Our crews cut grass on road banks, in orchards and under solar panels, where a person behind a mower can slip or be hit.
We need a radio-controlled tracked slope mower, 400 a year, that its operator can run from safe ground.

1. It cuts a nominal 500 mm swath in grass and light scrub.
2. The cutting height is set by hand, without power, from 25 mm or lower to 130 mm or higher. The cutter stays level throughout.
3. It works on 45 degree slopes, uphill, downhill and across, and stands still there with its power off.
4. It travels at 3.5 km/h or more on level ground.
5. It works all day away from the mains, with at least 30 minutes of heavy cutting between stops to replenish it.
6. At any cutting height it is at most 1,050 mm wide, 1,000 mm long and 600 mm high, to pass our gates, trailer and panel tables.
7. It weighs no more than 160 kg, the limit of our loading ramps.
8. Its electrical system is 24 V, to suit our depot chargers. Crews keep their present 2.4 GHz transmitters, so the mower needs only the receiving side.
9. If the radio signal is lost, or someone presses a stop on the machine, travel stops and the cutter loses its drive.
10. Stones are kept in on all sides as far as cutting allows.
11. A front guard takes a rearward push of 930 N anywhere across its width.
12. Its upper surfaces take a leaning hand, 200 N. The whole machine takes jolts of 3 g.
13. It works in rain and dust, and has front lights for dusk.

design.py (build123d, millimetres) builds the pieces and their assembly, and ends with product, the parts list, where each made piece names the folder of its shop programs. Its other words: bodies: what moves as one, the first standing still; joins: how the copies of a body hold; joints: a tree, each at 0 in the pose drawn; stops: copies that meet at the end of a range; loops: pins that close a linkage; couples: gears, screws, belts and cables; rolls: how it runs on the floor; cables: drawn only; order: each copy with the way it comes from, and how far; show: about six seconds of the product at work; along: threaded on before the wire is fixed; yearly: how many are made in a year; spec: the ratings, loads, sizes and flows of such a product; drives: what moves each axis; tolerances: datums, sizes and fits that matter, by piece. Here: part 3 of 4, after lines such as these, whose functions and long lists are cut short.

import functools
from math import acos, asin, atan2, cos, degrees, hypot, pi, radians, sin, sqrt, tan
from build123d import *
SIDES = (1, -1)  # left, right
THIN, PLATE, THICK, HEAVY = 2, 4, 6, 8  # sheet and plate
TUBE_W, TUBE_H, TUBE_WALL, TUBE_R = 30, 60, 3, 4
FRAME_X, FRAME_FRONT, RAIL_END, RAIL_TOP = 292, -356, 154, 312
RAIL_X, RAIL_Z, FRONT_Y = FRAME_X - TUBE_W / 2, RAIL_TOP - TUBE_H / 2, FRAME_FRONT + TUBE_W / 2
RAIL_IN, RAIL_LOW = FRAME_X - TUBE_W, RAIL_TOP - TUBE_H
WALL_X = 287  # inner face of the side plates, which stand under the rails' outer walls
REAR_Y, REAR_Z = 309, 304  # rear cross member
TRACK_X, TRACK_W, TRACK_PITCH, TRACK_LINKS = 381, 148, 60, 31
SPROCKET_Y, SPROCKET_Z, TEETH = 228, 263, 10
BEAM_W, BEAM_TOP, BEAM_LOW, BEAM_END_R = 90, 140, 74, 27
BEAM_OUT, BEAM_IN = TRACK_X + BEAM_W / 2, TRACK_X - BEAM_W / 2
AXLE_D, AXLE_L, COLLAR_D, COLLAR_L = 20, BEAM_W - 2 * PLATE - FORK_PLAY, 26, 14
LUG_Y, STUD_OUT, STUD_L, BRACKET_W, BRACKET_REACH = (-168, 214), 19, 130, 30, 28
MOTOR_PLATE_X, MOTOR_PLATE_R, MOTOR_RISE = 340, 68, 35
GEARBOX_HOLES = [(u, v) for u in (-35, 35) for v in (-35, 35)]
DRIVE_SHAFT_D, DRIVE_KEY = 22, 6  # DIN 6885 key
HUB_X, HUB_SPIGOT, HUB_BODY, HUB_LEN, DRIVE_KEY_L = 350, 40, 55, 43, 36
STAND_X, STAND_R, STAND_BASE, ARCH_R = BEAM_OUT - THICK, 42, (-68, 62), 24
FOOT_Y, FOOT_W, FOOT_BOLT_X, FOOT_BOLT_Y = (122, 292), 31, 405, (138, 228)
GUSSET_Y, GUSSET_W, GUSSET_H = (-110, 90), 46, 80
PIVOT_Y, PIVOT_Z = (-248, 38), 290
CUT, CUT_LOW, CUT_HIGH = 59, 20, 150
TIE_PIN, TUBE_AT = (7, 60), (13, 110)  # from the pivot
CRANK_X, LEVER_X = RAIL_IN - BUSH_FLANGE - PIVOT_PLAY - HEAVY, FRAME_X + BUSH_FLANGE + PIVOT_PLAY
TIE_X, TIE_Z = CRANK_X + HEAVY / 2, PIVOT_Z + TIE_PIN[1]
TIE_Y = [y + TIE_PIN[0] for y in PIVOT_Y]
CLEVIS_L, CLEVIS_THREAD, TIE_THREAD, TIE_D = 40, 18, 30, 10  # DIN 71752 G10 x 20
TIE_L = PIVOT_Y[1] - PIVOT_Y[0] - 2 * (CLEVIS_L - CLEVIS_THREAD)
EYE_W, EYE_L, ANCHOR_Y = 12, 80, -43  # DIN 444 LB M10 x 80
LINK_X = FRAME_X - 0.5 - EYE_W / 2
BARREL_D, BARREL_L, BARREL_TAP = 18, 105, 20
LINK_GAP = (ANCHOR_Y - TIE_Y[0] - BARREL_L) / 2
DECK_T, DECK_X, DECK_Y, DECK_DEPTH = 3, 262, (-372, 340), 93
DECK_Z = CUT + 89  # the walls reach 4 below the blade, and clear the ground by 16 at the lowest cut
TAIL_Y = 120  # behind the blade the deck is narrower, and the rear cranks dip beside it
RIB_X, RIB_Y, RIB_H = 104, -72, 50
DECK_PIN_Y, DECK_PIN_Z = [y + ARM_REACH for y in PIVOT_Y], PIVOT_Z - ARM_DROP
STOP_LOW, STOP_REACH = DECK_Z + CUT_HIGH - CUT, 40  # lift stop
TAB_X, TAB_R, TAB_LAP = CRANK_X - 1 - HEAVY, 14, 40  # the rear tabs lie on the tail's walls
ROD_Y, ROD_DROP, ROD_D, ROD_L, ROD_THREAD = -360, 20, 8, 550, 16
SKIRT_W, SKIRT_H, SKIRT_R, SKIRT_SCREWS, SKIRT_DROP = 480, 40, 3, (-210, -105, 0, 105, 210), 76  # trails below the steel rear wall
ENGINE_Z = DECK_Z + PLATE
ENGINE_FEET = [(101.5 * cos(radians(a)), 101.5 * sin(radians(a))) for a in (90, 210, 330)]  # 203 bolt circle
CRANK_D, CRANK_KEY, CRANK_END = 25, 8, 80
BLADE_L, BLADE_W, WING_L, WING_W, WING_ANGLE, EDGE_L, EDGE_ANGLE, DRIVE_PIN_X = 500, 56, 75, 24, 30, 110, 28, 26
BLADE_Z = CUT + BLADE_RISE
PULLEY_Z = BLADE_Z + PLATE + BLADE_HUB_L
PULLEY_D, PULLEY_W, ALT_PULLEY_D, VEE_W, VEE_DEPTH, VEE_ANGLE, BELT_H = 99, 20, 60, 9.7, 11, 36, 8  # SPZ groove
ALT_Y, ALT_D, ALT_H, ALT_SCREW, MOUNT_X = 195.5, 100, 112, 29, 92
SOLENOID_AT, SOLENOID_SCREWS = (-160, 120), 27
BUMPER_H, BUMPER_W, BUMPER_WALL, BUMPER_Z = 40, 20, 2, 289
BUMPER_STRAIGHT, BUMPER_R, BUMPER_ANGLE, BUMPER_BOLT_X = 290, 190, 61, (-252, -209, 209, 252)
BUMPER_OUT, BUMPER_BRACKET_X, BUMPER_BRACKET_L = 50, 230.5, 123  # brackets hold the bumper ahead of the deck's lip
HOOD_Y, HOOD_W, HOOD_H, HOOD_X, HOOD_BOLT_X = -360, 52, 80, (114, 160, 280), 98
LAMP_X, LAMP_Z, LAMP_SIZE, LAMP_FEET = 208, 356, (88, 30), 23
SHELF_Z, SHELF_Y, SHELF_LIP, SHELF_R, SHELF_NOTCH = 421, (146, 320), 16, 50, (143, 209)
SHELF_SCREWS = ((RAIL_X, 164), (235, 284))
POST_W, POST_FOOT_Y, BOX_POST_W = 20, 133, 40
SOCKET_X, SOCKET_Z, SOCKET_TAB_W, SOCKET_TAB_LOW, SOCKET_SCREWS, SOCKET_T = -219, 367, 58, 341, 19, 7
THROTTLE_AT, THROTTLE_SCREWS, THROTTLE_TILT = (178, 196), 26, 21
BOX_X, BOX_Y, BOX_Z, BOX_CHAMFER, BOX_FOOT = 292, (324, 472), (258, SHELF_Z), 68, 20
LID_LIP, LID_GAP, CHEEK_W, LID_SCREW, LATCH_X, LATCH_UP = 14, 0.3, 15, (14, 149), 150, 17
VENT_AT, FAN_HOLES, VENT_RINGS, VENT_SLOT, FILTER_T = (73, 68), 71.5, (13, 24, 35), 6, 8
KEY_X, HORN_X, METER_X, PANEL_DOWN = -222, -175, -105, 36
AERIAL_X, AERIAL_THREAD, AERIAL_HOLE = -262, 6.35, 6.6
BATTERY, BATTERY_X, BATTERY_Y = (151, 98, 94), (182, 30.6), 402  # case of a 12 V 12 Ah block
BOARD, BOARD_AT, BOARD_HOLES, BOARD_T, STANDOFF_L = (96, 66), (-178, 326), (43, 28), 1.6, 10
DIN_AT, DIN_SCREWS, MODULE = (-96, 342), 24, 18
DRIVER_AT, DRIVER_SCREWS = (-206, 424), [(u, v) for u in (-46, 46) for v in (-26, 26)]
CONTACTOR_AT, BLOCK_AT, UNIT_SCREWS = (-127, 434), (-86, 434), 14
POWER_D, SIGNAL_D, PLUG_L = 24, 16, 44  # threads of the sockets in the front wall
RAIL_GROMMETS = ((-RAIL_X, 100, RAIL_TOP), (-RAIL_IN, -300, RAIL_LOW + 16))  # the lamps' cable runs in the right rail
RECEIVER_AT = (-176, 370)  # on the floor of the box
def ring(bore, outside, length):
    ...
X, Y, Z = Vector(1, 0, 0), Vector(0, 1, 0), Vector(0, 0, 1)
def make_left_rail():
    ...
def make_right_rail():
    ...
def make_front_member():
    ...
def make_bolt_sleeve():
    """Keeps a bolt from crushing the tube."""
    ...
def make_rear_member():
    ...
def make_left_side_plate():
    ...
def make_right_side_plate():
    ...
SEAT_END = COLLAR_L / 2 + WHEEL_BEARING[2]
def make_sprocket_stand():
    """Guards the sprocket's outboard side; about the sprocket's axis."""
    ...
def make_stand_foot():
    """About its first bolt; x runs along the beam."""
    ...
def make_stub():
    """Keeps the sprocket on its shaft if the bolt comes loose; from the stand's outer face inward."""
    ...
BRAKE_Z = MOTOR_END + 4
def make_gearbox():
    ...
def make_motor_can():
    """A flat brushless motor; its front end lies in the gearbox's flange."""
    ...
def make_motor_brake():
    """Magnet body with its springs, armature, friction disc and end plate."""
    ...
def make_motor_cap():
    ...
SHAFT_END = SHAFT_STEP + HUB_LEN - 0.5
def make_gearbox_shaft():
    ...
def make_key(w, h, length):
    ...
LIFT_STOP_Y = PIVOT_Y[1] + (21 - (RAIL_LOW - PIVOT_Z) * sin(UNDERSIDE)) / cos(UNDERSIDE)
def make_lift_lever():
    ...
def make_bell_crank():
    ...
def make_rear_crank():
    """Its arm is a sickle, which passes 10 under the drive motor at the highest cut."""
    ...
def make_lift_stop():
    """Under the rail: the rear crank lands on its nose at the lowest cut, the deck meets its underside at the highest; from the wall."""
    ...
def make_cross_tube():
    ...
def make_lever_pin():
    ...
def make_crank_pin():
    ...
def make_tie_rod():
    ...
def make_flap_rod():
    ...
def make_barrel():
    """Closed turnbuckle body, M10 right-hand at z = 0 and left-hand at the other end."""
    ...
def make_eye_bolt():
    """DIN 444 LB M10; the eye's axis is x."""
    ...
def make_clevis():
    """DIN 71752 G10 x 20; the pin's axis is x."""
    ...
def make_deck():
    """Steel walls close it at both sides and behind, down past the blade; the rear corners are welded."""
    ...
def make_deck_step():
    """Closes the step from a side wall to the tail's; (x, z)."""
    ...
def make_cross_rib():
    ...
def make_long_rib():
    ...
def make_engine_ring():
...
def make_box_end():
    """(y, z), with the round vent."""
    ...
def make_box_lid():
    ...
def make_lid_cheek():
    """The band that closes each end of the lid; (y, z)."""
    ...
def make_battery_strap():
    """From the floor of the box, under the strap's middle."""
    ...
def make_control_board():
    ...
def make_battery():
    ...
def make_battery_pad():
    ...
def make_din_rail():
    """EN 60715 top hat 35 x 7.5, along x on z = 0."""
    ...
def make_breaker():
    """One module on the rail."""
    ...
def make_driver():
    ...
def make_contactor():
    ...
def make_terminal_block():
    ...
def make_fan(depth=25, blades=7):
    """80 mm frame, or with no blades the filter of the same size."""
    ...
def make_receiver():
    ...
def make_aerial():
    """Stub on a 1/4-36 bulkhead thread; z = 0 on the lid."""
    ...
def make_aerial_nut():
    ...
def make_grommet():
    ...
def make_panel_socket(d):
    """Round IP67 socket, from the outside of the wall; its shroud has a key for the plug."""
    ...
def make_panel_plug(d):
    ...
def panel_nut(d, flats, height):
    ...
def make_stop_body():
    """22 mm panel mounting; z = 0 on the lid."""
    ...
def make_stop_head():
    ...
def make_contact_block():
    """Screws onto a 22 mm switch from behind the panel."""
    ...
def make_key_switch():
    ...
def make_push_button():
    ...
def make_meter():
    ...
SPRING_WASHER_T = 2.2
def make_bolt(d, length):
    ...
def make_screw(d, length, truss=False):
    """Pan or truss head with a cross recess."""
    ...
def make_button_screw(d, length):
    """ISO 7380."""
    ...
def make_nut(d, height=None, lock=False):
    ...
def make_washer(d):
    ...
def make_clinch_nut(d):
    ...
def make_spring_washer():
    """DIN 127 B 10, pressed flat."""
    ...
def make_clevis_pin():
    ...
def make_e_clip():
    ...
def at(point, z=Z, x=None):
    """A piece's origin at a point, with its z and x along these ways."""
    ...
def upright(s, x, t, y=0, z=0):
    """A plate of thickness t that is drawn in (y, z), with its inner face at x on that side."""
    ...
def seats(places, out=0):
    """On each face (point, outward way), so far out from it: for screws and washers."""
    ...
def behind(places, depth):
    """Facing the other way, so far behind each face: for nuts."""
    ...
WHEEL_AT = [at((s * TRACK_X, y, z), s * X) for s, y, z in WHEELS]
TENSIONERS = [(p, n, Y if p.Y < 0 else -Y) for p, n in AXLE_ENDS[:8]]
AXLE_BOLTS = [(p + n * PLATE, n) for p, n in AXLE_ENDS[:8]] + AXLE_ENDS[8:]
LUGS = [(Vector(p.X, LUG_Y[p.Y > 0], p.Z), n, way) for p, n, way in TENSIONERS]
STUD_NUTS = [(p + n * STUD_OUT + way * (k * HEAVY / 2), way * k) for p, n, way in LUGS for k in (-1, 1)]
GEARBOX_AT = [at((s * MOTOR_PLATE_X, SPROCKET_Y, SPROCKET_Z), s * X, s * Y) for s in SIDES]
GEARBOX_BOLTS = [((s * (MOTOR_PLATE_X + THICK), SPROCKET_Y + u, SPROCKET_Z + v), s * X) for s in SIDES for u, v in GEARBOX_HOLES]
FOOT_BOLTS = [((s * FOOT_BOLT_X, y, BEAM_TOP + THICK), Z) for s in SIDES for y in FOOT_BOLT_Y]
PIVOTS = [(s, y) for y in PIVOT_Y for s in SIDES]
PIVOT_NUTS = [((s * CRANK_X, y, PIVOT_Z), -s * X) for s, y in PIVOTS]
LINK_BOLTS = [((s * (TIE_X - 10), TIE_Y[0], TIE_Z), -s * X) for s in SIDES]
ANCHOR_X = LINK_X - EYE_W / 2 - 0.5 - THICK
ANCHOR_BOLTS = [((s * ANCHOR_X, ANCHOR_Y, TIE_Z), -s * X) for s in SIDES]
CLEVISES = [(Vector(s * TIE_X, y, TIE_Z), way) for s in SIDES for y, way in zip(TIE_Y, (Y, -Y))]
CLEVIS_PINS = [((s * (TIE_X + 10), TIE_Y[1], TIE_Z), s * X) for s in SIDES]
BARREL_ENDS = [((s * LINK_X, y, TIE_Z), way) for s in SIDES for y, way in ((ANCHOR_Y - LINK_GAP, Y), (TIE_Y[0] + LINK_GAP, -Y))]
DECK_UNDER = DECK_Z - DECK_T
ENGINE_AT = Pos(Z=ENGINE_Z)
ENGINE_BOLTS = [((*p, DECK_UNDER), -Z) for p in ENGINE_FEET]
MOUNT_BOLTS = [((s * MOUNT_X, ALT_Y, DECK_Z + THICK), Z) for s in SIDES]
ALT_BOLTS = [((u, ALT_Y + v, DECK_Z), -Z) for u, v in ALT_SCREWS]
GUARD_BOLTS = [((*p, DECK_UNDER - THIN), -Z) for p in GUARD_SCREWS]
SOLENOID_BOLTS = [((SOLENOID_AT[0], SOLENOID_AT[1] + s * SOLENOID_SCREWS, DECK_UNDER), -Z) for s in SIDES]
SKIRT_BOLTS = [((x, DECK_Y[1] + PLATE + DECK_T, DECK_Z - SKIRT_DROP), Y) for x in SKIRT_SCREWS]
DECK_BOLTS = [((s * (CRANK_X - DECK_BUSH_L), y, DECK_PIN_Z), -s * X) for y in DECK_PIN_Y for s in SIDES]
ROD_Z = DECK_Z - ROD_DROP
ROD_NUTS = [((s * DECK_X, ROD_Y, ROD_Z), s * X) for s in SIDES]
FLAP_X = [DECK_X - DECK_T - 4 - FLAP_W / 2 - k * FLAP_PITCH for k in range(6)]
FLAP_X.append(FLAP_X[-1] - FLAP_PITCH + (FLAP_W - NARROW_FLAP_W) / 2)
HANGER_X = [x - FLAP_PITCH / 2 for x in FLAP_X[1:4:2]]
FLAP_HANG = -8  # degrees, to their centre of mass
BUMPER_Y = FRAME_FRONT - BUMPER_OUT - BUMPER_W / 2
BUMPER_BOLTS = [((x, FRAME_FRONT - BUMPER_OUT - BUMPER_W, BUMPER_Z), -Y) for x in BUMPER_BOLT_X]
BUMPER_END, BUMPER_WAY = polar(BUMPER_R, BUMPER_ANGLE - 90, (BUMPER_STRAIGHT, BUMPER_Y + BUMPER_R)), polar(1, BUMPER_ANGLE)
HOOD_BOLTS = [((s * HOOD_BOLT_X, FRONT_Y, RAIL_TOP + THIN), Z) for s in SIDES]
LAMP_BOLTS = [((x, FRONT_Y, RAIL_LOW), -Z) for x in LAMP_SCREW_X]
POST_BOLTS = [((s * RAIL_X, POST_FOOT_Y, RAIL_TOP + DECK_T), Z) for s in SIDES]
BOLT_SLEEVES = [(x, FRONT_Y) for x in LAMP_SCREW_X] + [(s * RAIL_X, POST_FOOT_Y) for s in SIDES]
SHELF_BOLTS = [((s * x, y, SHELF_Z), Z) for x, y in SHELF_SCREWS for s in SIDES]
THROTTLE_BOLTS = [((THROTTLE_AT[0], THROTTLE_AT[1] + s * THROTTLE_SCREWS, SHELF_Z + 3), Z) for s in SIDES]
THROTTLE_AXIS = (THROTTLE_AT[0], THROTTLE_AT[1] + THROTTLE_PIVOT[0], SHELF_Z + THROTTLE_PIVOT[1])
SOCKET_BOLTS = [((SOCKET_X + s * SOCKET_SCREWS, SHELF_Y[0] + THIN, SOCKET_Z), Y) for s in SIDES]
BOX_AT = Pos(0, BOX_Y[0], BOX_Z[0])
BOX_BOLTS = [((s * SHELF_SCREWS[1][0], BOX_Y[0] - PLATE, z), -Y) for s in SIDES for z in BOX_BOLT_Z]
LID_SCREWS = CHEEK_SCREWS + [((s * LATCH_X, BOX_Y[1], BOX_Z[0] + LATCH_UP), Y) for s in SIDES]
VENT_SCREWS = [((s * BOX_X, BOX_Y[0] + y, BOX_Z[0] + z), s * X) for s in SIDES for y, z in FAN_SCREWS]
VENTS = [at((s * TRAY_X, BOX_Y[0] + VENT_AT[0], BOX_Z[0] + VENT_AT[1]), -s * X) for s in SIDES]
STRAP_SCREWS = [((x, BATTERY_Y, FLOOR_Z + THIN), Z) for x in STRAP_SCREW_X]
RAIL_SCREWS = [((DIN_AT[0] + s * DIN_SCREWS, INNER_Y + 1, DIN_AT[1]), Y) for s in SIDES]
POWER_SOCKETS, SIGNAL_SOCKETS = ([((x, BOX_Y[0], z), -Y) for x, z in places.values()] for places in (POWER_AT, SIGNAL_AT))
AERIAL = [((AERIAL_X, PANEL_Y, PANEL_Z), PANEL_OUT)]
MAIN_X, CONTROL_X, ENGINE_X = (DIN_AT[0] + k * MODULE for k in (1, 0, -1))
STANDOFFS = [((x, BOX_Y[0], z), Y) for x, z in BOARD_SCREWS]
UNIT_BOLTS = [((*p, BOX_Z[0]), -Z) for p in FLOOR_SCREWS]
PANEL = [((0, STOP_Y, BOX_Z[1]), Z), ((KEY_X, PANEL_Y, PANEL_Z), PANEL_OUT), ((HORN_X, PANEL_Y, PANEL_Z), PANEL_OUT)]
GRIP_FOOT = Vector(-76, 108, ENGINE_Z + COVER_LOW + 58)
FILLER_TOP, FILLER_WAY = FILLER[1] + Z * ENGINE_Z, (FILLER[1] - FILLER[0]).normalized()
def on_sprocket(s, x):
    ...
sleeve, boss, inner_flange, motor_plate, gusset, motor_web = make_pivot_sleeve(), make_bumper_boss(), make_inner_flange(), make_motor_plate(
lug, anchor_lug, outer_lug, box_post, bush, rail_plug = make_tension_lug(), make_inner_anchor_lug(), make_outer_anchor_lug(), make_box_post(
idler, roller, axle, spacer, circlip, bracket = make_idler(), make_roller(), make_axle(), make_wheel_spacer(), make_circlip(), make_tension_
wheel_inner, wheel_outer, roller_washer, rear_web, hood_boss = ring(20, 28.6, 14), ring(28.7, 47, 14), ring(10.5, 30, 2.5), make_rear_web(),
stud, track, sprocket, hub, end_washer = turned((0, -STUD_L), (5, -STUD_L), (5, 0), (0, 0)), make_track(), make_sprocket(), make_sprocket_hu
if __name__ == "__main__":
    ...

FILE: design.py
    gearbox, can, brake, motor_cap, gearbox_shaft, drive_key = make_gearbox(), make_motor_can(), make_motor_brake(), make_motor_cap(), make_gearbox_shaft(), make_key(DRIVE_KEY, 6, DRIVE_KEY_L)
    stand, foot, stub, lift_stop = make_sprocket_stand(), make_stand_foot(), make_stub(), make_lift_stop()
    lever, bell_crank, rear_crank, lever_pin, crank_pin = make_lift_lever(), make_bell_crank(), make_rear_crank(), make_lever_pin(), make_crank_pin()
    tie_rod, clevis, clevis_pin, e_clip, eye, barrel = make_tie_rod(), make_clevis(), make_clevis_pin(), make_e_clip(), make_eye_bolt(), make_barrel()
    tab, tail_tab, deck_bush, deck_step, long_rib, flap, drive_pin = make_deck_tab(), make_tail_tab(), make_deck_bush(), make_deck_step(), make_long_rib(), make_flap(), make_blade_pin()
    bumper_plug, louvre, lamp, lens, post = make_tube_plug(BUMPER_W, BUMPER_H, BUMPER_WALL), make_louvre(), make_lamp(), make_lamp_lens(), make_shelf_post()
    box_end, cheek, battery, pad, breaker, grommet, contacts, standoff = make_box_end(), make_lid_cheek(), make_battery(), make_battery_pad(), make_breaker(), make_grommet(), make_contact_block(), ring(3, 4.2, STANDOFF_L)
    bolt_sleeve, crush_sleeve, hanger, shelf_rim, spring_washer = make_bolt_sleeve(), make_crush_sleeve(), make_flap_hanger(), make_shelf_rim(), make_spring_washer()
    bumper_bracket = make_bumper_bracket()
    power_socket, power_plug, power_nut = make_panel_socket(POWER_D), make_panel_plug(POWER_D), panel_nut(POWER_D, 30, 5)
    signal_socket, signal_plug, signal_nut = make_panel_socket(SIGNAL_D), make_panel_plug(SIGNAL_D), panel_nut(SIGNAL_D, 20, 5)
    throttle_at = Pos(*THROTTLE_AXIS) * Rot(X=-THROTTLE_TILT)
    assembly = Compound(children=[
        Pos(0, FRONT_Y, RAIL_Z) * make_front_member(),  # Front member-1
        Pos(RAIL_X, FRAME_FRONT, RAIL_Z) * make_left_rail(),  # Left rail-1
        Pos(-RAIL_X, FRAME_FRONT, RAIL_Z) * make_right_rail(),  # Right rail-1
        Pos(0, REAR_Y, REAR_Z) * make_rear_member(),  # Rear member-1
        *[at((s * RAIL_IN, y, PIVOT_Z), s * X) * sleeve for s, y in PIVOTS],  # Pivot sleeve
        *[at((x, FRAME_FRONT, BUMPER_Z), Y) * boss for x in BUMPER_BOLT_X],  # Bumper boss
        *[at((s * HOOD_BOLT_X, FRONT_Y, RAIL_TOP), -Z) * hood_boss for s in SIDES],  # Hood boss
        *[Pos(*p, RAIL_LOW) * bolt_sleeve for p in BOLT_SLEEVES],  # Bolt sleeve
        Pos(X=WALL_X) * make_left_side_plate(),  # Left side plate-1
        Pos(X=-WALL_X) * make_right_side_plate(),  # Right side plate-1
        *[upright(s, BEAM_IN, PLATE) * inner_flange for s in SIDES],  # Inner flange
        *[upright(s, MOTOR_PLATE_X, THICK, SPROCKET_Y, SPROCKET_Z) * motor_plate for s in SIDES],  # Motor plate
        *[at((s * (WALL_X + PLATE), SPROCKET_Y - 63 + s * PLATE / 2, BEAM_TOP), -s * Y, s * X) * motor_web for s in SIDES],  # Motor web
        *[at((s * (WALL_X + PLATE), SPROCKET_Y + MOTOR_PLATE_R - THICK * (s < 0), BEAM_TOP), -s * Y, s * X) * rear_web for s in SIDES],  # Rear web
        *[at((s * (WALL_X + PLATE), y + s * PLATE / 2, BEAM_TOP), -s * Y, s * X) * gusset for s in SIDES for y in GUSSET_Y],  # Gusset
        *[at(p, Y, n) * lug for p, n, _ in LUGS],  # Tension lug
        *[upright(s, ANCHOR_X, THICK, ANCHOR_Y, TIE_Z) * anchor_lug for s in SIDES],  # Inner anchor lug
        *[upright(s, FRAME_X, THICK, ANCHOR_Y, TIE_Z) * outer_lug for s in SIDES],  # Outer anchor lug
        *[Pos(s * SHELF_SCREWS[1][0], BOX_Y[0], REAR_Z + TUBE_H / 2) * box_post for s in SIDES],  # Box post
        *[at((s * WALL_X, LIFT_STOP_Y - HEAVY * (s > 0), STOP_LOW), s * Y, -s * X) * lift_stop for s in SIDES],  # Lift stop
        *[at((s * (RAIL_X + e * TUBE_W / 2), y, PIVOT_Z), s * e * X) * bush for s, y in PIVOTS for e in SIDES],  # Pivot bush
        *[at((s * RAIL_X, RAIL_END, RAIL_Z), Y) * rail_plug for s in SIDES],  # Rail plug
        *[p * idler for p in WHEEL_AT[:4]],  # Idler
        *[p * roller for p in WHEEL_AT[4:]],  # Roller
        *[p * axle for p in WHEEL_AT],  # Axle
        *[p * Pos(Z=z) * wheel_inner for p in WHEEL_AT for z in (-SEAT_END, COLLAR_L / 2)],  # Wheel bearing inner
        *[p * Pos(Z=z) * wheel_outer for p in WHEEL_AT for z in (-SEAT_END, COLLAR_L / 2)],  # Wheel bearing outer
        *[p * Pos(Z=SEAT_END + 0.25) * circlip for p in WHEEL_AT],  # Circlip
        *[p * Pos(Z=z) * spacer for p in WHEEL_AT for z in (-AXLE_L / 2, SEAT_END)],  # Wheel spacer
        *[at(p, n, way) * bracket for p, n, way in TENSIONERS],  # Tension bracket
        *[at(p + n * STUD_OUT + way * (BRACKET_REACH - PLATE), -way) * stud for p, n, way in TENSIONERS],  # Tension stud
        *[p * make_washer(10) for p in seats(STUD_NUTS)],  # Tension washer
        *[p * Rot(Z=30) * make_nut(10) for p in seats(STUD_NUTS, 2)],  # Tension nut
        *[p * make_washer(10) for p in seats(AXLE_BOLTS[:8])],  # Axle washer
        *[p * roller_washer for p in seats(AXLE_BOLTS[8:])],  # Roller washer
        *[p * make_bolt(10, 25) for p in seats(AXLE_BOLTS[:8], 2) + seats(AXLE_BOLTS[8:], 2.5)],  # Axle bolt
        *[p * gearbox for p in GEARBOX_AT],  # Gearbox
        *[p * can for p in GEARBOX_AT],  # Drive motor
        *[p * Pos(0, MOTOR_RISE, BRAKE_Z) * brake for p in GEARBOX_AT],  # Motor brake
        *[p * motor_cap for p in GEARBOX_AT],  # Motor cap
        *[on_sprocket(s, MOTOR_PLATE_X) * gearbox_shaft for s in SIDES],  # Gearbox shaft
        *[p * make_bolt(8, 20) for p in seats(GEARBOX_BOLTS)],  # Gearbox bolt
        *[on_sprocket(s, HUB_X + 4) * Pos(X=DRIVE_SHAFT_D / 2 - 3.5) * drive_key for s in SIDES],  # Drive key
        *[on_sprocket(s, HUB_X) * hub for s in SIDES],  # Sprocket hub
        *[on_sprocket(s, TRACK_X) * sprocket for s in SIDES],  # Sprocket
        *[on_sprocket(s, HUB_X + HUB_LEN) * end_washer for s in SIDES],  # Shaft washer
        *[on_sprocket(s, HUB_X + HUB_LEN + 3) * make_bolt(8, 20) for s in SIDES],  # Shaft bolt
        *[upright(s, STAND_X, THICK, SPROCKET_Y, SPROCKET_Z) * stand for s in SIDES],  # Sprocket stand
        *[at((s * FOOT_BOLT_X, FOOT_BOLT_Y[0], BEAM_TOP + THICK / 2), s * Z, Y) * foot for s in SIDES],  # Stand foot
        *[at((s * BEAM_OUT, SPROCKET_Y, SPROCKET_Z), -s * X) * stub for s in SIDES],  # Stub
        *[p * make_washer(8) for p in seats(FOOT_BOLTS)],  # Foot washer
        *[p * make_bolt(8, 25) for p in seats(FOOT_BOLTS, 1.6)],  # Foot bolt
        *[p * make_nut(8, lock=True) for p in behind(FOOT_BOLTS, THICK + PLATE)],  # Foot nut
        *[Pos(X=s * TRACK_X) * track for s in SIDES],  # Track
        *[upright(s, LEVER_X, HEAVY, PIVOT_Y[0], PIVOT_Z) * lever for s in SIDES],  # Lift lever
        *[upright(s, CRANK_X, HEAVY, PIVOT_Y[0], PIVOT_Z) * bell_crank for s in SIDES],  # Bell crank
        Pos(0, PIVOT_Y[0] + TUBE_AT[0], PIVOT_Z + TUBE_AT[1]) * make_cross_tube(),  # Cross tube-1
        *[upright(s, CRANK_X, HEAVY, PIVOT_Y[1], PIVOT_Z) * rear_crank for s in SIDES],  # Rear crank
        *[at((s * (LEVER_X + HEAVY), PIVOT_Y[0], PIVOT_Z), -s * X) * lever_pin for s in SIDES],  # Lever pin
        *[at((s * LEVER_X, PIVOT_Y[1], PIVOT_Z), -s * X) * crank_pin for s in SIDES],  # Crank pin
        *[p * make_washer(12) for p in seats(PIVOT_NUTS)],  # Pivot washer
        *[p * make_nut(12, lock=True) for p in seats(PIVOT_NUTS, 2.5)],  # Pivot nut
        *[at((s * TIE_X, sum(TIE_Y) / 2, TIE_Z), Y) * tie_rod for s in SIDES],  # Tie rod
        *[at(p, way) * clevis for p, way in CLEVISES],  # Clevis
        *[p * make_nut(10) for p in seats(CLEVISES, CLEVIS_L)],  # Tie nut
        *[p * clevis_pin for p in seats(CLEVIS_PINS)],  # Clevis pin
        *[p * e_clip for p in behind(CLEVIS_PINS, 20.52)],  # Clevis clip
        *[p * make_bolt(10, 70) for p in seats(LINK_BOLTS)],  # Link bolt
        *[p * make_washer(10) for p in behind(LINK_BOLTS, LEVER_X - 2 - TIE_X + 10)],  # Link washer

        *[p * make_nut(10, lock=True) for p in behind(LINK_BOLTS, LEVER_X + HEAVY - TIE_X + 10)],  # Link nut
        *[at((s * LINK_X, ANCHOR_Y, TIE_Z), -Y) * eye for s in SIDES],  # Rear eye
        *[at((s * LINK_X, ANCHOR_Y - LINK_GAP, TIE_Z), -Y) * barrel for s in SIDES],  # Turnbuckle barrel
        *[at((s * LINK_X, TIE_Y[0], TIE_Z), Y) * eye for s in SIDES],  # Front eye
        *[p * make_nut(10, 5) for p in seats(BARREL_ENDS[::2])],  # Barrel nut
        *[p * make_nut(10, 5) for p in seats(BARREL_ENDS[1::2])],  # Left-hand barrel nut
        *[p * make_bolt(10, 50) for p in seats(ANCHOR_BOLTS)],  # Anchor bolt
        *[p * make_nut(10, lock=True) for p in behind(ANCHOR_BOLTS, FRAME_X + THICK - ANCHOR_X)],  # Anchor nut
        Pos(Z=DECK_Z) * make_deck(),  # Deck-1
        Pos(Z=DECK_Z) * make_engine_ring(),  # Engine ring-1
        *[at((0, TAIL_Y + DECK_T * (s > 0), DECK_Z), -s * Y, s * X) * deck_step for s in SIDES],  # Deck step
        at((0, RIB_Y, DECK_UNDER), -Y) * make_cross_rib(),  # Cross rib-1
        *[upright(s, RIB_X, DECK_T, 0, DECK_UNDER) * long_rib for s in SIDES],  # Long rib
        *[upright(s, TAB_X, HEAVY, DECK_PIN_Y[0], DECK_PIN_Z) * tab for s in SIDES],  # Deck tab
        *[upright(s, TAB_X, HEAVY, DECK_PIN_Y[1], DECK_PIN_Z) * tail_tab for s in SIDES],  # Tail tab
        *[p * deck_bush for p in behind(DECK_BOLTS, 0)],  # Deck bush
        *[p * make_washer(10) for p in seats(DECK_BOLTS)],  # Deck washer
        *[p * make_bolt(10, 20) for p in seats(DECK_BOLTS, 2)],  # Deck bolt
        *[at((x - DECK_T / 2, ROD_Y, ROD_Z), X) * hanger for x in HANGER_X],  # Flap hanger
        at((0, ROD_Y, ROD_Z), X) * make_flap_rod(),  # Flap rod-1
        *[Pos(x, ROD_Y, ROD_Z) * Rot(X=FLAP_HANG) * flap for x in FLAP_X[:6]],  # Flap
        Pos(FLAP_X[6], ROD_Y, ROD_Z) * Rot(X=FLAP_HANG) * make_narrow_flap(),  # Narrow flap-1
        *[p * make_washer(8) for p in seats(ROD_NUTS)],  # Rod washer
        *[p * make_nut(8, lock=True) for p in seats(ROD_NUTS, 1.6)],  # Rod nut
        at((0, DECK_Y[1], DECK_Z - SKIRT_DROP), Y, -X) * make_rear_skirt(),  # Rear skirt-1
        at((0, DECK_Y[1] + PLATE, DECK_Z - SKIRT_DROP), Y, -X) * make_skirt_strip(),  # Skirt strip-1
        *[p * make_bolt(6, 20) for p in seats(SKIRT_BOLTS)],  # Skirt bolt
        *[p * make_nut(6, lock=True) for p in behind(SKIRT_BOLTS, PLATE + 2 * DECK_T)],  # Skirt nut
        ENGINE_AT * make_crankcase(),  # Engine-1
        ENGINE_AT * make_fan_housing(),  # Engine tank-1
        ENGINE_AT * make_engine_cover(),  # Engine cover-1
        ENGINE_AT * make_grille(1),  # Left grille-1
        ENGINE_AT * make_grille(-1),  # Right grille-1
        ENGINE_AT * make_silencer(),  # Silencer-1
        ENGINE_AT * make_air_cleaner(),  # Air cleaner-1
        ENGINE_AT * make_plug_cap(),  # Plug cap-1
        ENGINE_AT * make_governor(),  # Governor-1
        ENGINE_AT * at(FUEL_VALVE, Y) * make_fuel_valve(),  # Fuel valve-1
        ENGINE_AT * at((HEAD_X, -200, HEAD_Z), -Y) * make_valve_cover(),  # Valve cover-1
        ENGINE_AT * Pos(*STARTER_AT, 30) * make_starter_motor(),  # Starter motor-1
        ENGINE_AT * Pos(*CAP_AT, 238) * make_fuel_cap(),  # Fuel cap-1
        Pos(GRIP_FOOT) * Rot(Z=-35) * make_starter_grip(),  # Starter grip-1
        at(FILLER_TOP, FILLER_WAY, FILLER_WAY.cross(Y)) * make_dipstick(),  # Dipstick-1
        ENGINE_AT * make_crankshaft(),  # Crankshaft-1
        *[p * make_washer(8) for p in seats(ENGINE_BOLTS)],  # Engine washer
        *[p * make_bolt(8, 25) for p in seats(ENGINE_BOLTS, 1.6)],  # Engine bolt
        Pos(CRANK_D / 2 - 4, 0, CRANK_END + 5) * make_key(CRANK_KEY, 7, 45),  # Crank key-1
        Pos(Z=PULLEY_Z) * make_pulley(),  # Pulley-1
        Pos(Z=BLADE_Z + PLATE) * make_blade_hub(),  # Blade hub-1
        *[Pos(s * DRIVE_PIN_X, 0, BLADE_Z) * drive_pin for s in SIDES],  # Blade pin
        Pos(Z=CUT) * make_blade(),  # Blade-1
        at((0, 0, BLADE_Z), -Z) * ring(10, 40, 4),  # Blade washer-1
        at((0, 0, BLADE_Z - 4), -Z) * make_bolt(9.525, 38),  # Blade bolt-1
        Pos(0, ALT_Y, DECK_Z) * make_alternator_mount(),  # Alternator mount-1
        Pos(0, ALT_Y, DECK_Z + THICK) * make_alternator(),  # Alternator-1
        Pos(0, ALT_Y, DECK_Z + THICK) * make_alternator_rotor(),  # Alternator rotor-1
        *[p * make_bolt(6, 16) for p in seats(ALT_BOLTS)],  # Alternator bolt
        *[p * make_washer(8) for p in seats(MOUNT_BOLTS)],  # Mount washer
        *[p * make_bolt(8, 25) for p in seats(MOUNT_BOLTS, 1.6)],  # Mount bolt
        *[p * make_nut(8, lock=True) for p in behind(MOUNT_BOLTS, THICK + DECK_T)],  # Mount nut
        Pos(Z=PULLEY_Z + PULLEY_W / 2) * make_belt(),  # Belt-1
        Pos(Z=DECK_UNDER) * make_belt_guard(),  # Belt guard-1
        *[p * make_clinch_nut(5) for p in behind(GUARD_BOLTS, THIN + DECK_T)],  # Guard nut
        *[p * make_screw(5, 8) for p in seats(GUARD_BOLTS)],  # Guard screw
        Pos(*SOLENOID_AT, DECK_Z) * make_solenoid(),  # Starter solenoid-1
        *[p * make_bolt(6, 10) for p in seats(SOLENOID_BOLTS)],  # Solenoid bolt
        Pos(0, BUMPER_Y, BUMPER_Z) * make_bumper(),  # Bumper-1
        *[Pos(s * BUMPER_BRACKET_X, FRAME_FRONT - BUMPER_OUT / 2, BUMPER_Z) * bumper_bracket for s in SIDES],  # Bumper bracket
        *[at((s * BUMPER_END[0], BUMPER_END[1], BUMPER_Z), (s * BUMPER_WAY[0], BUMPER_WAY[1], 0), (BUMPER_WAY[1], -s * BUMPER_WAY[0], 0)) * bumper_plug for s in SIDES],  # Bumper plug
        *[p * crush_sleeve for p in behind(BUMPER_BOLTS, BUMPER_WALL)],  # Crush sleeve
        *[p * make_washer(10) for p in seats(BUMPER_BOLTS)],  # Bumper washer
        *[p * spring_washer for p in seats(BUMPER_BOLTS, 2)],  # Bumper spring washer
        *[p * make_bolt(10, 90) for p in seats(BUMPER_BOLTS, 2 + SPRING_WASHER_T)],  # Bumper bolt
        Pos(0, HOOD_Y, RAIL_TOP) * make_lamp_hood(),  # Lamp hood-1
        *[at((0, HOOD_Y - THIN * (s < 0), RAIL_TOP), -s * Y, s * X) * louvre for s in SIDES],  # Louvre
        *[p * make_washer(8) for p in seats(HOOD_BOLTS)],  # Hood washer
        *[p * make_bolt(8, 20) for p in seats(HOOD_BOLTS, 1.6)],  # Hood bolt
        *[Pos(s * LAMP_X, FRONT_Y, RAIL_TOP) * lamp for s in SIDES],  # Lamp
        *[Pos(s * LAMP_X, FRONT_Y - 12, LAMP_Z) * lens for s in SIDES],  # Lamp lens
        *[p * make_bolt(8, 70) for p in seats(LAMP_BOLTS)],  # Lamp bolt
        *[Pos(s * RAIL_X, POST_FOOT_Y, RAIL_TOP) * post for s in SIDES],  # Shelf post
        *[p * make_button_screw(8, 75) for p in seats(POST_BOLTS)],  # Post screw
        *[p * make_nut(8, lock=True) for p in behind(POST_BOLTS, DECK_T + TUBE_H)],  # Post nut
        *[p * make_nut(6, lock=True) for p in behind(SHELF_BOLTS[:2], THIN + DECK_T) + behind(SHELF_BOLTS[2:], THIN + PLATE)],  # Shelf nut
        Pos(0, SHELF_Y[0], SHELF_Z) * make_shelf(),  # Shelf-1
        *[at((s * (FRAME_X - THIN - SHELF_R), SHELF_Y[1] - SHELF_R, SHELF_Z - SHELF_LIP / 2), s * Z, s * X) * shelf_rim for s in SIDES],  # Shelf rim
        *[p * make_screw(6, 16, True) for p in seats(SHELF_BOLTS)],  # Shelf screw
        Pos(*THROTTLE_AT, SHELF_Z) * make_throttle_housing(),  # Throttle housing-1
        throttle_at * make_throttle_lever(),  # Throttle lever-1
        throttle_at * make_throttle_grip(),  # Throttle grip-1
        *[p * make_screw(4, 12) for p in seats(THROTTLE_BOLTS)],  # Throttle screw
        *[p * make_nut(4, lock=True) for p in behind(THROTTLE_BOLTS, 3 + THIN)],  # Throttle nut
        at((SOCKET_X, SHELF_Y[0], SOCKET_Z), -Y) * make_charge_socket(),  # Charging socket-1
        *[p * make_screw(3, 8) for p in seats(SOCKET_BOLTS)],  # Socket screw
        BOX_AT * make_box_tray(),  # Box tray-1
        *[upright(s, TRAY_X, THIN, BOX_Y[0], BOX_Z[0]) * box_end for s in SIDES],  # Box end
        BOX_AT * make_box_lid(),  # Box lid-1
        *[upright(s, LID_X, THIN, BOX_Y[0], BOX_Z[0]) * cheek for s in SIDES],  # Lid cheek
        *[p * make_clinch_nut(6) for p in behind(BOX_BOLTS, PLATE + THIN)],  # Box nut
        *[p * make_bolt(6, 12) for p in seats(BOX_BOLTS)],  # Box bolt
        *[p * make_clinch_nut(5) for p in behind(LID_SCREWS, 2 * THIN + LID_GAP)],  # Lid nut
        *[p * make_screw(5, 8, True) for p in seats(LID_SCREWS)],  # Lid screw
        VENTS[0] * make_fan(FILTER_T, 0),  # Vent filter-1
        VENTS[1] * make_fan(),  # Fan-1
        *[p * make_screw(4, 10) for p in seats(VENT_SCREWS)],  # Vent screw
        *[Pos(x, BATTERY_Y, FLOOR_Z) * battery for x in BATTERY_X],  # Battery
        *[Pos(x, BATTERY_Y, FLOOR_Z + BATTERY[2]) * pad for x in BATTERY_X],  # Battery pad
        Pos(sum(STRAP_X) / 2, BATTERY_Y, FLOOR_Z) * make_battery_strap(),  # Battery strap-1
        *[p * make_clinch_nut(5) for p in behind(STRAP_SCREWS, 2 * THIN)],  # Strap nut
        *[p * make_screw(5, 8) for p in seats(STRAP_SCREWS)],  # Strap screw
        at((DIN_AT[0], INNER_Y, DIN_AT[1]), Y, -X) * make_din_rail(),  # Breaker rail-1
        *[p * make_clinch_nut(4) for p in behind(RAIL_SCREWS, 1 + THIN)],  # Rail nut
        *[p * make_screw(4, 6) for p in seats(RAIL_SCREWS)],  # Rail screw
        at((MAIN_X, INNER_Y, DIN_AT[1]), Y, -X) * breaker,  # Main breaker-1
        at((CONTROL_X, INNER_Y, DIN_AT[1]), Y, -X) * breaker,  # Control breaker-1
        at((ENGINE_X, INNER_Y, DIN_AT[1]), Y, -X) * breaker,  # Engine breaker-1
        Pos(*DRIVER_AT, FLOOR_Z) * make_driver(),  # Motor driver-1
        Pos(*CONTACTOR_AT, FLOOR_Z) * make_contactor(),  # Contactor-1
        Pos(*BLOCK_AT, FLOOR_Z) * make_terminal_block(),  # Terminal block-1
        *[p * make_screw(4, 10) for p in seats(UNIT_BOLTS)],  # Unit screw
        *[p * standoff for p in seats(STANDOFFS)],  # Standoff
        at((BOARD_AT[0], BOX_Y[0] + STANDOFF_L, BOARD_AT[1]), Y, -X) * make_control_board(),  # Control board-1
        *[p * make_screw(3, 8) for p in seats(STANDOFFS, STANDOFF_L + BOARD_T)],  # Board screw
        Pos(*RECEIVER_AT, FLOOR_Z) * make_receiver(),  # Radio receiver-1
        seats(AERIAL)[0] * make_aerial(),  # Aerial-1
        behind(AERIAL, THIN)[0] * make_aerial_nut(),  # Aerial nut-1
        *[p * power_socket for p in seats(POWER_SOCKETS)],  # Power socket
        *[p * power_nut for p in behind(POWER_SOCKETS, THIN)],  # Power nut
        *[p * power_plug for p in seats(POWER_SOCKETS)],  # Power plug
        *[p * signal_socket for p in seats(SIGNAL_SOCKETS)],  # Signal socket
        *[p * signal_nut for p in behind(SIGNAL_SOCKETS, THIN)],  # Signal nut
        *[p * signal_plug for p in seats(SIGNAL_SOCKETS)],  # Signal plug
        *[p * grommet for p in seats(zip(RAIL_GROMMETS, (Z, X)), -TUBE_WALL)],  # Rail grommet
        at(*PANEL[0]) * ring(22.3, 50, 1),  # Stop collar-1
        at(*PANEL[0]) * make_stop_body(),  # Stop button body-1
        at(*PANEL[0]) * make_stop_head(),  # Emergency stop button-1
        at(*PANEL[1]) * make_key_switch(),  # Key switch-1
        at(*PANEL[2]) * make_push_button(),  # Start button-1
        *[p * contacts for p in seats(PANEL, -THIN)],  # Contact block
        at((METER_X, PANEL_Y, PANEL_Z), PANEL_OUT) * make_meter(),  # Battery meter-1
    ])


# ---------------------------------------------------------------- product

YEARLY = 400
BLUE, BLACK, ZINC, YELLOW_ZINC = "#1f3fc4 paint", "black paint", "zinc steel", "brass"
S235, DC01, S355, C45, FREE_CUTTING = "mild steel S235", "steel DC01", "structural steel S355", "steel C45", "free-cutting steel 11SMnPb30"
MADE = {
    (S235, BLUE): ["Front member", "Left rail", "Right rail", "Rear member", "Pivot sleeve", "Bumper boss", "Hood boss", "Bolt sleeve", "Inner flange", "Motor plate", "Motor web", "Rear web",
                   "Gusset", "Tension lug", "Inner anchor lug", "Outer anchor lug", "Shelf post", "Lift stop", "Lamp hood", "Box tray"],
    (S355, BLUE): ["Left side plate", "Right side plate", "Box post"],
    (DC01, BLUE): ["Louvre", "Shelf", "Shelf rim", "Box end", "Box lid", "Lid cheek"],
    (S235, BLACK): ["Tension bracket", "Sprocket stand", "Stand foot", "Stub", "Cross tube", "Deck", "Deck step", "Cross rib", "Long rib", "Engine ring", "Deck tab", "Tail tab", "Flap hanger", "Skirt strip",
                    "Alternator mount", "Bumper", "Bumper bracket", "Crush sleeve"],
    (S355, BLACK): ["Sprocket", "Sprocket hub", "Lift lever", "Bell crank", "Rear crank"],
    (DC01, BLACK): ["Flap", "Narrow flap", "Belt guard", "Battery strap"],
    ("cast iron", BLACK): ["Idler", "Roller"],
    (C45, ZINC): ["Axle", "Lever pin", "Crank pin", "Deck bush", "Blade hub"],
    (S235, ZINC): ["Tie rod", "Flap rod"],
    (FREE_CUTTING, ZINC): ["Wheel spacer"],
    ("wear steel 450 HB", BLACK): ["Blade"],
    ("aluminium 6061-T6", "aluminium"): ["Pulley"],
    ("rubber EPDM", "black rubber"): ["Rear skirt"],
    ("FR4", "green"): ["Control board"],
}


def thread(d, pitch, start, end, male=False):
    return {"male": male, "d": d, "pitch": pitch, "from": list(start), "to": list(end)}


def tapped(d, pitch, z0, z1, *places):
    return [thread(d, pitch, (*p, z0), (*p, z1)) for p in places or [(0, 0)]]


def socket_threads(d):
    return [thread(d, 1, (0, 0, 0), (0, 0, -9), True), thread(d - 2, 1, (0, 0, 3), (0, 0, 13), True)]


def unit(name, material, finish, grams=None, **more):
    return {"bought": name, "material": material, "finish": finish, **({"grams": grams} if grams else {}), **more}


def stock(name, finish=ZINC):
    return {"bought": name, "finish": finish}


ENGINE = "petrol engine RV225, four-stroke motor 225 cc, 4.4 kW at 3600 rpm, vertical shaft, recoil and 24 V electric start, fuel cut-off valve, flywheel brake closed by a spring and held off by a 24 V solenoid, 1.2 l tank"
GEARMOTOR = "brushless gear motor 24 V 750 W, at most 102 mm thick, with Hall sensors and flat spring brake 5 N m; 65 N m at 100 rpm from its 27:1 spur gearbox, 4 kN overhung load"
ALTERNATOR = "alternator 28 V 1.5 kW with regulator and SPZ pulley"
THROTTLE = "throttle control lever with friction pivot and Bowden cable"
STOP = "emergency stop button, 22 mm, latching, IP65"
LAMP = "LED work lamp 24 V 6 W, IP67"
BOUGHT = {
    "Engine": unit(ENGINE, "aluminium", "#3a3b3d paint", 10340, threads=tapped(8, 1.25, 0, 18, *ENGINE_FEET)),
    "Engine tank": unit(ENGINE, "HDPE", "#1e1f21 plastic", 1500),
    "Engine cover": unit(ENGINE, "PP", "#3c3e42 plastic", 450),
    "Left grille": unit(ENGINE, "PP", "#3c3e42 plastic", 15),
    "Right grille": unit(ENGINE, "PP", "#3c3e42 plastic", 15),
    "Silencer": unit(ENGINE, "steel", BLACK, 900),
    "Air cleaner": unit(ENGINE, "PP", "#1e1f21 plastic", 600),
    "Plug cap": unit(ENGINE, "steel", "steel", 40),
    "Governor": unit(ENGINE, "steel", ZINC, 150),
    "Fuel valve": unit(ENGINE, "steel", ZINC, 60),
    "Valve cover": unit(ENGINE, "steel", ZINC, 160),
    "Starter motor": unit(ENGINE, "steel", "#8b8a85 paint", 1000),
    "Fuel cap": unit(ENGINE, "PA6", "#2b2c2f plastic", 40),
    "Starter grip": unit(ENGINE, "PP", "black plastic", 30),
    "Dipstick": unit(ENGINE, "PA6", "#f29a1e plastic", 30),
    "Crankshaft": unit(ENGINE, "steel", "steel", 700, threads=tapped(9.525, 1.058, CRANK_END - ENGINE_Z, CRANK_END - ENGINE_Z + 32)),
    "Gearbox": unit(GEARMOTOR, "aluminium", "aluminium", 3000, threads=tapped(8, 1.25, 0, -18, *GEARBOX_HOLES)),
    "Drive motor": unit(GEARMOTOR, "steel", BLACK, 2250),
    "Motor brake": unit(GEARMOTOR, "steel", "steel", 600),
    "Motor cap": unit(GEARMOTOR, "aluminium", "aluminium", 130),
    "Gearbox shaft": unit(GEARMOTOR, "steel", "steel", 300, threads=tapped(8, 1.25, SHAFT_END, SHAFT_END - 22)),
    "Alternator": unit(ALTERNATOR, "aluminium", "#9a9a96 paint", 3600, threads=tapped(6, 1, 0, 14, *ALT_SCREWS)),
    "Alternator rotor": unit(ALTERNATOR, "steel", ZINC, 380),
    "Belt": unit("cogged V-belt XPZ 630", "rubber CR", "black rubber", 45),
    "Track": unit("rubber track 148 x 60 x 31 with steel cores and cord", "rubber NR", "#434447 rubber", 7200),
    "Wheel bearing inner": {"bought": "BEARING 6204, sealed 2RS"},
    "Wheel bearing outer": {"bought": "BEARING 6204, sealed 2RS"},
    "Circlip": unit("circlip DIN 472 47 x 1.75", "spring steel", "blackened steel", flexible=True),
    "Pivot bush": unit("flanged dry bush 18 x 20 x 12, PTFE-lined bronze", "bronze", "bronze"),
    "Rail plug": unit("ribbed tube plug 60 x 30", "LDPE", "black plastic"),
    "Bumper plug": unit("ribbed tube plug 40 x 20", "LDPE", "black plastic"),
    "Drive key": unit("parallel key DIN 6885 6 x 6 x 36", "steel", "steel"),
    "Crank key": unit("parallel key DIN 6885 8 x 7 x 45", "steel", "steel"),
    "Roller washer": unit("large washer DIN 9021 10.5 x 30 x 2.5", "steel", ZINC),
    "Shaft washer": unit("heavy washer 8.4 x 30 x 3", "steel", ZINC),
    "Blade washer": unit("blade spring washer 10 x 40 x 4", "spring steel", "blackened steel"),
    "Blade bolt": unit("hexagon bolt 3/8-24 UNF x 1 1/2, grade 8, thread lock", "steel", ZINC, threads=[thread(9.525, 1.058, (0, 0, 0), (0, 0, -38), True)]),
    "Blade pin": unit("grooved pin ISO 8745 8 x 14", "steel", "steel"),
    "Clevis": unit("clevis DIN 71752 G10 x 20", "steel", ZINC, threads=tapped(10, 1.5, 20, CLEVIS_L)),
    "Clevis pin": unit("grooved clevis pin 10 x 25", "steel", YELLOW_ZINC),
    "Clevis clip": {"bought": "DIN6799 8", "flexible": True},
    "Turnbuckle barrel": unit("closed turnbuckle body 18 x 105, M10 right-hand and left-hand", "steel", ZINC, threads=tapped(10, 1.5, 0, BARREL_TAP) + tapped(10, 1.5, BARREL_L, BARREL_L - BARREL_TAP)),
    "Rear eye": unit("eye bolt DIN 444 LB M10 x 80", "steel", ZINC, threads=[thread(10, 1.5, (0, 0, 14), (0, 0, EYE_L), True)]),
    "Front eye": unit("eye bolt DIN 444 LB M10 x 80 left-hand", "steel", ZINC, threads=[thread(10, 1.5, (0, 0, 14), (0, 0, EYE_L), True)]),
    "Left-hand barrel nut": unit("thin nut DIN 439 M10 left-hand", "steel", ZINC, threads=tapped(10, 1.5, 0, 5)),
    "Link bolt": unit("hexagon bolt ISO 4014 M10 x 70", "steel", YELLOW_ZINC, threads=[thread(10, 1.5, (0, 0, -44), (0, 0, -70), True)]),
    "Anchor bolt": unit("hexagon bolt ISO 4014 M10 x 50", "steel", YELLOW_ZINC, threads=[thread(10, 1.5, (0, 0, -24), (0, 0, -50), True)]),
    "Shelf screw": unit("truss head screw JIS B 1111 M6 x 16", "steel", ZINC, threads=[thread(6, 1, (0, 0, 0), (0, 0, -16), True)]),
    "Lid screw": unit("truss head screw JIS B 1111 M5 x 8, thread lock", "steel", ZINC, threads=[thread(5, 0.8, (0, 0, 0), (0, 0, -8), True)]),
    "Bumper spring washer": unit("spring washer DIN 127 B 10", "spring steel", YELLOW_ZINC),
    "Starter solenoid": unit("starter solenoid, contacts 100 A, coil 24 V 12 W", "steel", ZINC, 200, threads=tapped(6, 1, 0, 6, *[(0, s * SOLENOID_SCREWS) for s in SIDES])),
    "Lamp": unit(LAMP, "aluminium", BLACK, 130, threads=tapped(8, 1.25, 0, 16, *[(s * LAMP_FEET, 0) for s in SIDES])),
    "Lamp lens": unit(LAMP, "PC", "clear", 10),
    "Throttle housing": unit(THROTTLE, "steel", ZINC, 70),
    "Throttle lever": unit(THROTTLE, "steel", ZINC, 15),
    "Throttle grip": unit(THROTTLE, "PP", "black plastic", 15),
    "Charging socket": unit("charging socket 24 V 15 A with flap", "PA6", "#f08a5a plastic", 20, threads=tapped(3, 0.5, 0, SOCKET_T, *[(s * SOCKET_SCREWS, 0) for s in SIDES])),
    "Fan": unit("fan 80 x 25, 24 V 2 W", "PBT-GF30", "black plastic", 80, threads=tapped(4, 0.7, 0, 25, *[(u * FAN_HOLES / 2, v * FAN_HOLES / 2) for u in SIDES for v in SIDES])),
    "Vent filter": unit("vent filter frame 80 x 80", "PA6", "black plastic", 15, threads=tapped(4, 0.7, 0, FILTER_T, *[(u * FAN_HOLES / 2, v * FAN_HOLES / 2) for u in SIDES for v in SIDES])),
    "Battery": unit("sealed lead-acid battery 12 V 12 Ah", "ABS", "#1f6f66 plastic", 3900),
    "Battery pad": unit("self-adhesive foam tape 26 x 10", "foam", "black foam"),
    "Breaker rail": unit("top-hat rail EN 60715 35 x 7.5", "steel", ZINC),
    "Main breaker": unit("DC circuit breaker 80 A", "PA6", "white plastic", 110),
    "Control breaker": unit("DC circuit breaker 6 A", "PA6", "white plastic", 110),
    "Engine breaker": unit("DC circuit breaker 63 A, curve C", "PA6", "white plastic", 110),
    "Motor driver": unit("dual brushless motor driver 24 V, 2 x 40 A, 60 A for 10 s, with brake outputs, Hall inputs and a 29.5 V limit on braking", "aluminium", BLACK, 420,
                         threads=tapped(4, 0.7, 0, 9, *DRIVER_SCREWS)),
    "Contactor": unit("contactor 24 V 120 A", "PA6", "black plastic", 150, threads=tapped(4, 0.7, 0, 9, *[(0, s * UNIT_SCREWS) for s in SIDES])),
    "Terminal block": unit("two-pole distribution terminal block 125 A", "PA6", "white plastic", 120, threads=tapped(4, 0.7, 0, 9, *[(0, s * UNIT_SCREWS) for s in SIDES])),
    "Radio receiver": unit("radio receiver 2.4 GHz, 5 V, with fail-safe and aerial socket, on foam tape", "ASA", "black plastic", 15),
    "Power socket": unit("round panel socket M24, IP67, 3 poles 70 A, each keyed to its own plug", "PA6", "black plastic", 35, threads=socket_threads(POWER_D)),
    "Power plug": unit("round cable plug M24, IP67, 3 poles 70 A, keyed", "PA6", "black plastic", 45, threads=tapped(POWER_D - 2, 1, 4, 13)),
    "Power nut": unit("socket lock nut M24 x 1", "PA6", "black plastic", threads=tapped(POWER_D, 1, 0, 5)),
    "Signal socket": unit("round panel socket M16, IP67, 8 poles 8 A 400 V, each keyed to its own plug", "PA6", "black plastic", 12, threads=socket_threads(SIGNAL_D)),
    "Signal plug": unit("round cable plug M16, IP67, 8 poles 8 A 400 V, keyed", "PA6", "black plastic", 15, threads=tapped(SIGNAL_D - 2, 1, 4, 13)),
    "Signal nut": unit("socket lock nut M16 x 1", "PA6", "black plastic", threads=tapped(SIGNAL_D, 1, 0, 5)),
    "Aerial": unit("stub aerial 2.4 GHz, IP67, panel mount, with coaxial lead", "TPU", "black plastic", 8, threads=[thread(AERIAL_THREAD, 0.706, (0, 0, 0), (0, 0, -10), True)]),
    "Aerial nut": unit("panel nut 1/4-36", "brass", "brass", threads=tapped(AERIAL_THREAD, 0.706, 0, 3)),
    "Rail grommet": unit("cable grommet 11 x 16", "rubber EPDM", "black rubber"),
    "Stop collar": unit("yellow legend ring for 22 mm stop", "PA6", "#f3dc2a plastic"),
    "Stop button body": unit(STOP, "PA6", "#f3dc2a plastic", 15, threads=[thread(22, 1.5, (0, 0, 0), (0, 0, -14), True)]),
    "Emergency stop button": unit(STOP, "PA6", "#e0303a plastic", 12),
    "Key switch": unit("key switch head, 22 mm, IP65", "PA6", "black plastic", 45, threads=[thread(22, 1.5, (0, 0, 0), (0, 0, -14), True)]),
    "Start button": unit("push button head, 22 mm, IP65", "PA6", "black plastic", 15, threads=[thread(22, 1.5, (0, 0, 0), (0, 0, -14), True)]),
    "Contact block": unit("switch contact block 10 A 400 V, one break and one make contact, for 22 mm heads", "PA6", "#55585c plastic", 35, threads=tapped(22, 1.5, 0, -14)),
    "Battery meter": unit("battery meter 24 V, snap-in", "PC", "black plastic", 20),
}
FASTENERS = {
    (f"ROD M10x{STUD_L}", "blackened steel"): ["Tension stud"],
    ("ISO7089 M12", ZINC): ["Pivot washer"],
    ("ISO7089 M10", ZINC): ["Tension washer", "Axle washer", "Link washer", "Deck washer"],
    ("ISO7089 M10", YELLOW_ZINC): ["Bumper washer"],
    ("ISO7089 M8", YELLOW_ZINC): ["Foot washer", "Hood washer", "Rod washer", "Engine washer", "Mount washer"],
    ("ISO4032 M10", "blackened steel"): ["Tension nut"],
    ("ISO4032 M10", ZINC): ["Tie nut"],
    ("ISO4035 M10", ZINC): ["Barrel nut"],
    ("ISO7040 M12", ZINC): ["Pivot nut"],
    ("ISO7040 M10", YELLOW_ZINC): ["Link nut", "Anchor nut"],
    ("ISO7040 M8", ZINC): ["Foot nut", "Rod nut", "Mount nut", "Post nut"],
    ("ISO7040 M6", ZINC): ["Skirt nut", "Shelf nut"],
    ("ISO10511 M4", ZINC): ["Throttle nut"],
    ("ISO4017 M10x90, thread lock", YELLOW_ZINC): ["Bumper bolt"],
    ("ISO4017 M10x25, thread lock", "blackened steel"): ["Axle bolt"],
    ("ISO4017 M10x20, thread lock", ZINC): ["Deck bolt"],
    ("ISO4017 M8x20, thread lock", YELLOW_ZINC): ["Hood bolt"],
    ("ISO4017 M8x25", YELLOW_ZINC): ["Foot bolt", "Mount bolt"],
    ("ISO4017 M8x25, thread lock", YELLOW_ZINC): ["Engine bolt"],
    ("ISO4017 M8x20, thread lock", ZINC): ["Gearbox bolt", "Shaft bolt"],
    ("ISO4017 M8x70, thread lock", ZINC): ["Lamp bolt"],
    ("ISO4017 M6x20", ZINC): ["Skirt bolt"],
    ("ISO4017 M6x16, thread lock", ZINC): ["Alternator bolt"],
    ("ISO4017 M6x12, thread lock", ZINC): ["Box bolt"],
    ("ISO4017 M6x10, thread lock", ZINC): ["Solenoid bolt"],
    ("ISO7380 M8x75", ZINC): ["Post screw"],
    ("ISO7045 M5x8, thread lock", ZINC): ["Guard screw", "Strap screw"],
    ("ISO7045 M4x12", ZINC): ["Throttle screw"],
    ("ISO7045 M4x10, thread lock", ZINC): ["Vent screw", "Unit screw"],
    ("ISO7045 M4x6, thread lock", ZINC): ["Rail screw"],
    ("ISO7045 M3x8, thread lock", ZINC): ["Socket screw", "Board screw"],
    ("CLINCH M6", ZINC): ["Box nut"],
    ("CLINCH M5", ZINC): ["Guard nut", "Lid nut", "Strap nut"],
    ("CLINCH M4", ZINC): ["Rail nut"],
    ("STANDOFF M3x10", ZINC): ["Standoff"],
}
PIECES = {name: {"folder": name.lower().replace(" ", "_"), "material": material, "finish": finish} for (material, finish), names in MADE.items() for name in names}
PIECES |= BOUGHT | {name: stock(*kind) for kind, names in FASTENERS.items() for name in names}
for name, length in (("Tie rod", TIE_L), ("Flap rod", ROD_L)):
    d, pitch, run = (10, 1.5, TIE_THREAD) if name == "Tie rod" else (8, 1.25, ROD_THREAD)
    PIECES[name]["threads"] = [thread(d, pitch, (0, 0, s * length / 2), (0, 0, s * (length / 2 - run)), True) for s in SIDES]


def copies(name, *numbers):
    return [f"{name}-{k}" for k in numbers or (1,)]


def each(number, *names):
    return [f"{name}-{number}" for name in names]


def first(name, count):
    return copies(name, *range(1, count + 1))


HANDS = ((1, 1, "left"), (2, -1, "right"))  # copy, side, word
WHEEL_NAMES = [f"{hand} {end} idler" for _, _, hand in HANDS for end in ("front", "rear")] + [f"{hand} roller" for _, _, hand in HANDS]
WHEEL_COPIES = first("Idler", 4) + first("Roller", 2)
FLAPS = first("Flap", 6) + ["Narrow flap-1"]
ENGINE_PARTS = each(1, *[name for name, piece in BOUGHT.items() if piece["bought"] == ENGINE])
BREAKERS = each(1, "Main breaker", "Control breaker", "Engine breaker")
LEVER_PARTS = [*first("Lift lever", 2), *first("Bell crank", 2), "Cross tube-1"]

BODIES = {"frame": ["Front member-1"]}
BODIES |= {name: [wheel, f"Circlip-{k}", *copies("Wheel bearing outer", 2 * k - 1, 2 * k)] for k, (name, wheel) in enumerate(zip(WHEEL_NAMES, WHEEL_COPIES), 1)}
BODIES["lever"] = LEVER_PARTS + [copy for k in (1, 2) for copy in each(k, "Lever pin", "Pivot washer", "Pivot nut", "Link bolt", "Link washer", "Link nut", "Deck bush", "Deck washer", "Deck bolt")]
for k, s, hand in HANDS:
    BODIES |= {
        f"{hand} sprocket": each(k, "Gearbox shaft", "Drive key", "Sprocket hub", "Sprocket", "Shaft washer", "Shaft bolt"),
        f"{hand} crank": each(k, "Rear crank", "Crank pin") + each(k + 2, "Pivot washer", "Pivot nut", "Deck bush", "Deck washer", "Deck bolt"),
        f"{hand} tie": each(k, "Tie rod", "Clevis pin", "Clevis clip") + each(2 * k - 1, "Clevis", "Tie nut") + each(2 * k, "Clevis", "Tie nut"),
        f"{hand} rear eye": each(k, "Rear eye"),
        f"{hand} barrel": each(k, "Turnbuckle barrel"),
        f"{hand} front eye": each(k, "Front eye"),
        f"{hand} rear nut": each(k, "Barrel nut"),
        f"{hand} front nut": each(k, "Left-hand barrel nut"),
    }

BODIES["deck"] = [
    *each(1, "Deck", "Engine ring", "Cross rib", "Flap rod", "Rear skirt", "Skirt strip", "Alternator mount", "Alternator", "Belt", "Belt guard", "Starter solenoid"),
    *[copy for copy in ENGINE_PARTS if copy != "Crankshaft-1"],
    *[copy for name, count in (("Deck step", 2), ("Long rib", 2), ("Deck tab", 2), ("Tail tab", 2), ("Flap hanger", 2), ("Rod washer", 2), ("Rod nut", 2), ("Skirt bolt", 5), ("Skirt nut", 5), ("Engine washer", 3),
                               ("Engine bolt", 3), ("Alternator bolt", 4), ("Mount washer", 2), ("Mount bolt", 2), ("Mount nut", 2), ("Guard nut", 6), ("Guard screw", 6), ("Solenoid bolt", 2)) for copy in first(name, count)],
]
BODIES |= {
    "blade": each(1, "Crankshaft", "Crank key", "Pulley", "Blade hub", "Blade", "Blade washer", "Blade bolt") + first("Blade pin", 2),
    "alternator rotor": ["Alternator rotor-1"],
    "throttle": each(1, "Throttle lever", "Throttle grip"),
    "stop button": ["Emergency stop button-1"],
    **{f"flap {k}": [flap] for k, flap in enumerate(FLAPS, 1)},
}


def joined(how, to, *others):
    return [[other, to, how] for other in others]


JOINS = [
    *joined("weld", "Front member-1", "Left rail-1", "Right rail-1", *first("Bumper boss", 4), *first("Hood boss", 2), *first("Bolt sleeve", 4)),
    *joined("weld", "Rear member-1", "Left side plate-1", "Right side plate-1", *first("Box post", 2)),
    *joined("weld", "Cross tube-1", *LEVER_PARTS[:4]),
    *joined("weld", "Deck-1", "Engine ring-1", "Cross rib-1", *[copy for name in ("Deck step", "Long rib", "Deck tab", "Tail tab", "Flap hanger") for copy in first(name, 2)]),
    *joined("weld", "Cross rib-1", *first("Long rib", 2)),
    *joined("weld", "Bumper-1", *first("Bumper bracket", 2)),
    *joined("weld", "Bumper bracket-1", *copies("Crush sleeve", 3, 4)),
    *joined("weld", "Bumper bracket-2", *copies("Crush sleeve", 1, 2)),
    *joined("weld", "Lamp hood-1", *first("Louvre", 2)),
    *joined("weld", "Shelf-1", *first("Shelf rim", 2)),
    *joined("weld", "Box tray-1", *first("Box end", 2)),
    *joined("weld", "Box lid-1", *first("Lid cheek", 2)),
    *[[f"Tension stud-{k}", f"Tension bracket-{k}", "weld"] for k in range(1, 9)],
    *[[f"Pivot bush-{k}", f"Pivot sleeve-{(k + 1) // 2}", "press"] for k in range(1, 9)],
    *[[f"Wheel bearing outer-{k}", WHEEL_COPIES[(k - 1) // 2], "press"] for k in range(1, 13)],
    *joined("press", "Bumper-1", *first("Bumper plug", 2)),
    *joined("press", "Blade hub-1", *first("Blade pin", 2)),
    *joined("press", "Deck-1", *first("Guard nut", 6)),
    *joined("press", "Box tray-1", *first("Box nut", 4), *copies("Lid nut", 3, 4), *first("Strap nut", 2), *first("Rail nut", 2), *first("Standoff", 4)),
    *joined("snap", "Breaker rail-1", *BREAKERS),
    ["Battery meter-1", "Box lid-1", "snap"],
    ["Radio receiver-1", "Box tray-1", "glue"],
]
for k, s, hand in HANDS:
    rail, plate = f"{hand.title()} rail-1", f"{hand.title()} side plate-1"
    JOINS += [
        *joined("weld", rail, plate, *copies("Pivot sleeve", k, k + 2), f"Bolt sleeve-{k + 4}", *each(k, "Inner anchor lug", "Outer anchor lug", "Lift stop")),
        *joined("weld", plate, *each(k, "Inner flange", "Motor plate", "Motor web", "Rear web", "Lift stop"), *copies("Gusset", 2 * k - 1, 2 * k), *copies("Tension lug", 4 * k - 3, 4 * k - 1)),
        *joined("weld", f"Inner flange-{k}", *copies("Tension lug", 4 * k - 2, 4 * k)),
        *joined("weld", f"Sprocket stand-{k}", *each(k, "Stand foot", "Stub")),
        *joined("weld", f"Motor plate-{k}", *each(k, "Motor web", "Rear web")),
        [*each(k, "Sprocket", "Sprocket hub"), "weld"],
        [*each(k, "Lid nut", "Box end"), "press"],
        [*each(k, "Battery pad", "Battery"), "glue"],
        [f"Rail plug-{k}", rail, "press"],
    ]


def joint(name, on, moves, point, axis=X, kind="hinge", **more):
    return {"name": name, "type": kind, "on": on, "moves": moves, "at": list(point), "axis": list(axis), **more}


LINK_PITCH = 1.5
NUT_BACK = 7 * 360  # the lowest cut needs four turns; a lock nut can be run on to its thread's end
UNLOCKED = {f"{hand} {end} lock": NUT_BACK for _, _, hand in HANDS for end in ("rear", "front")}
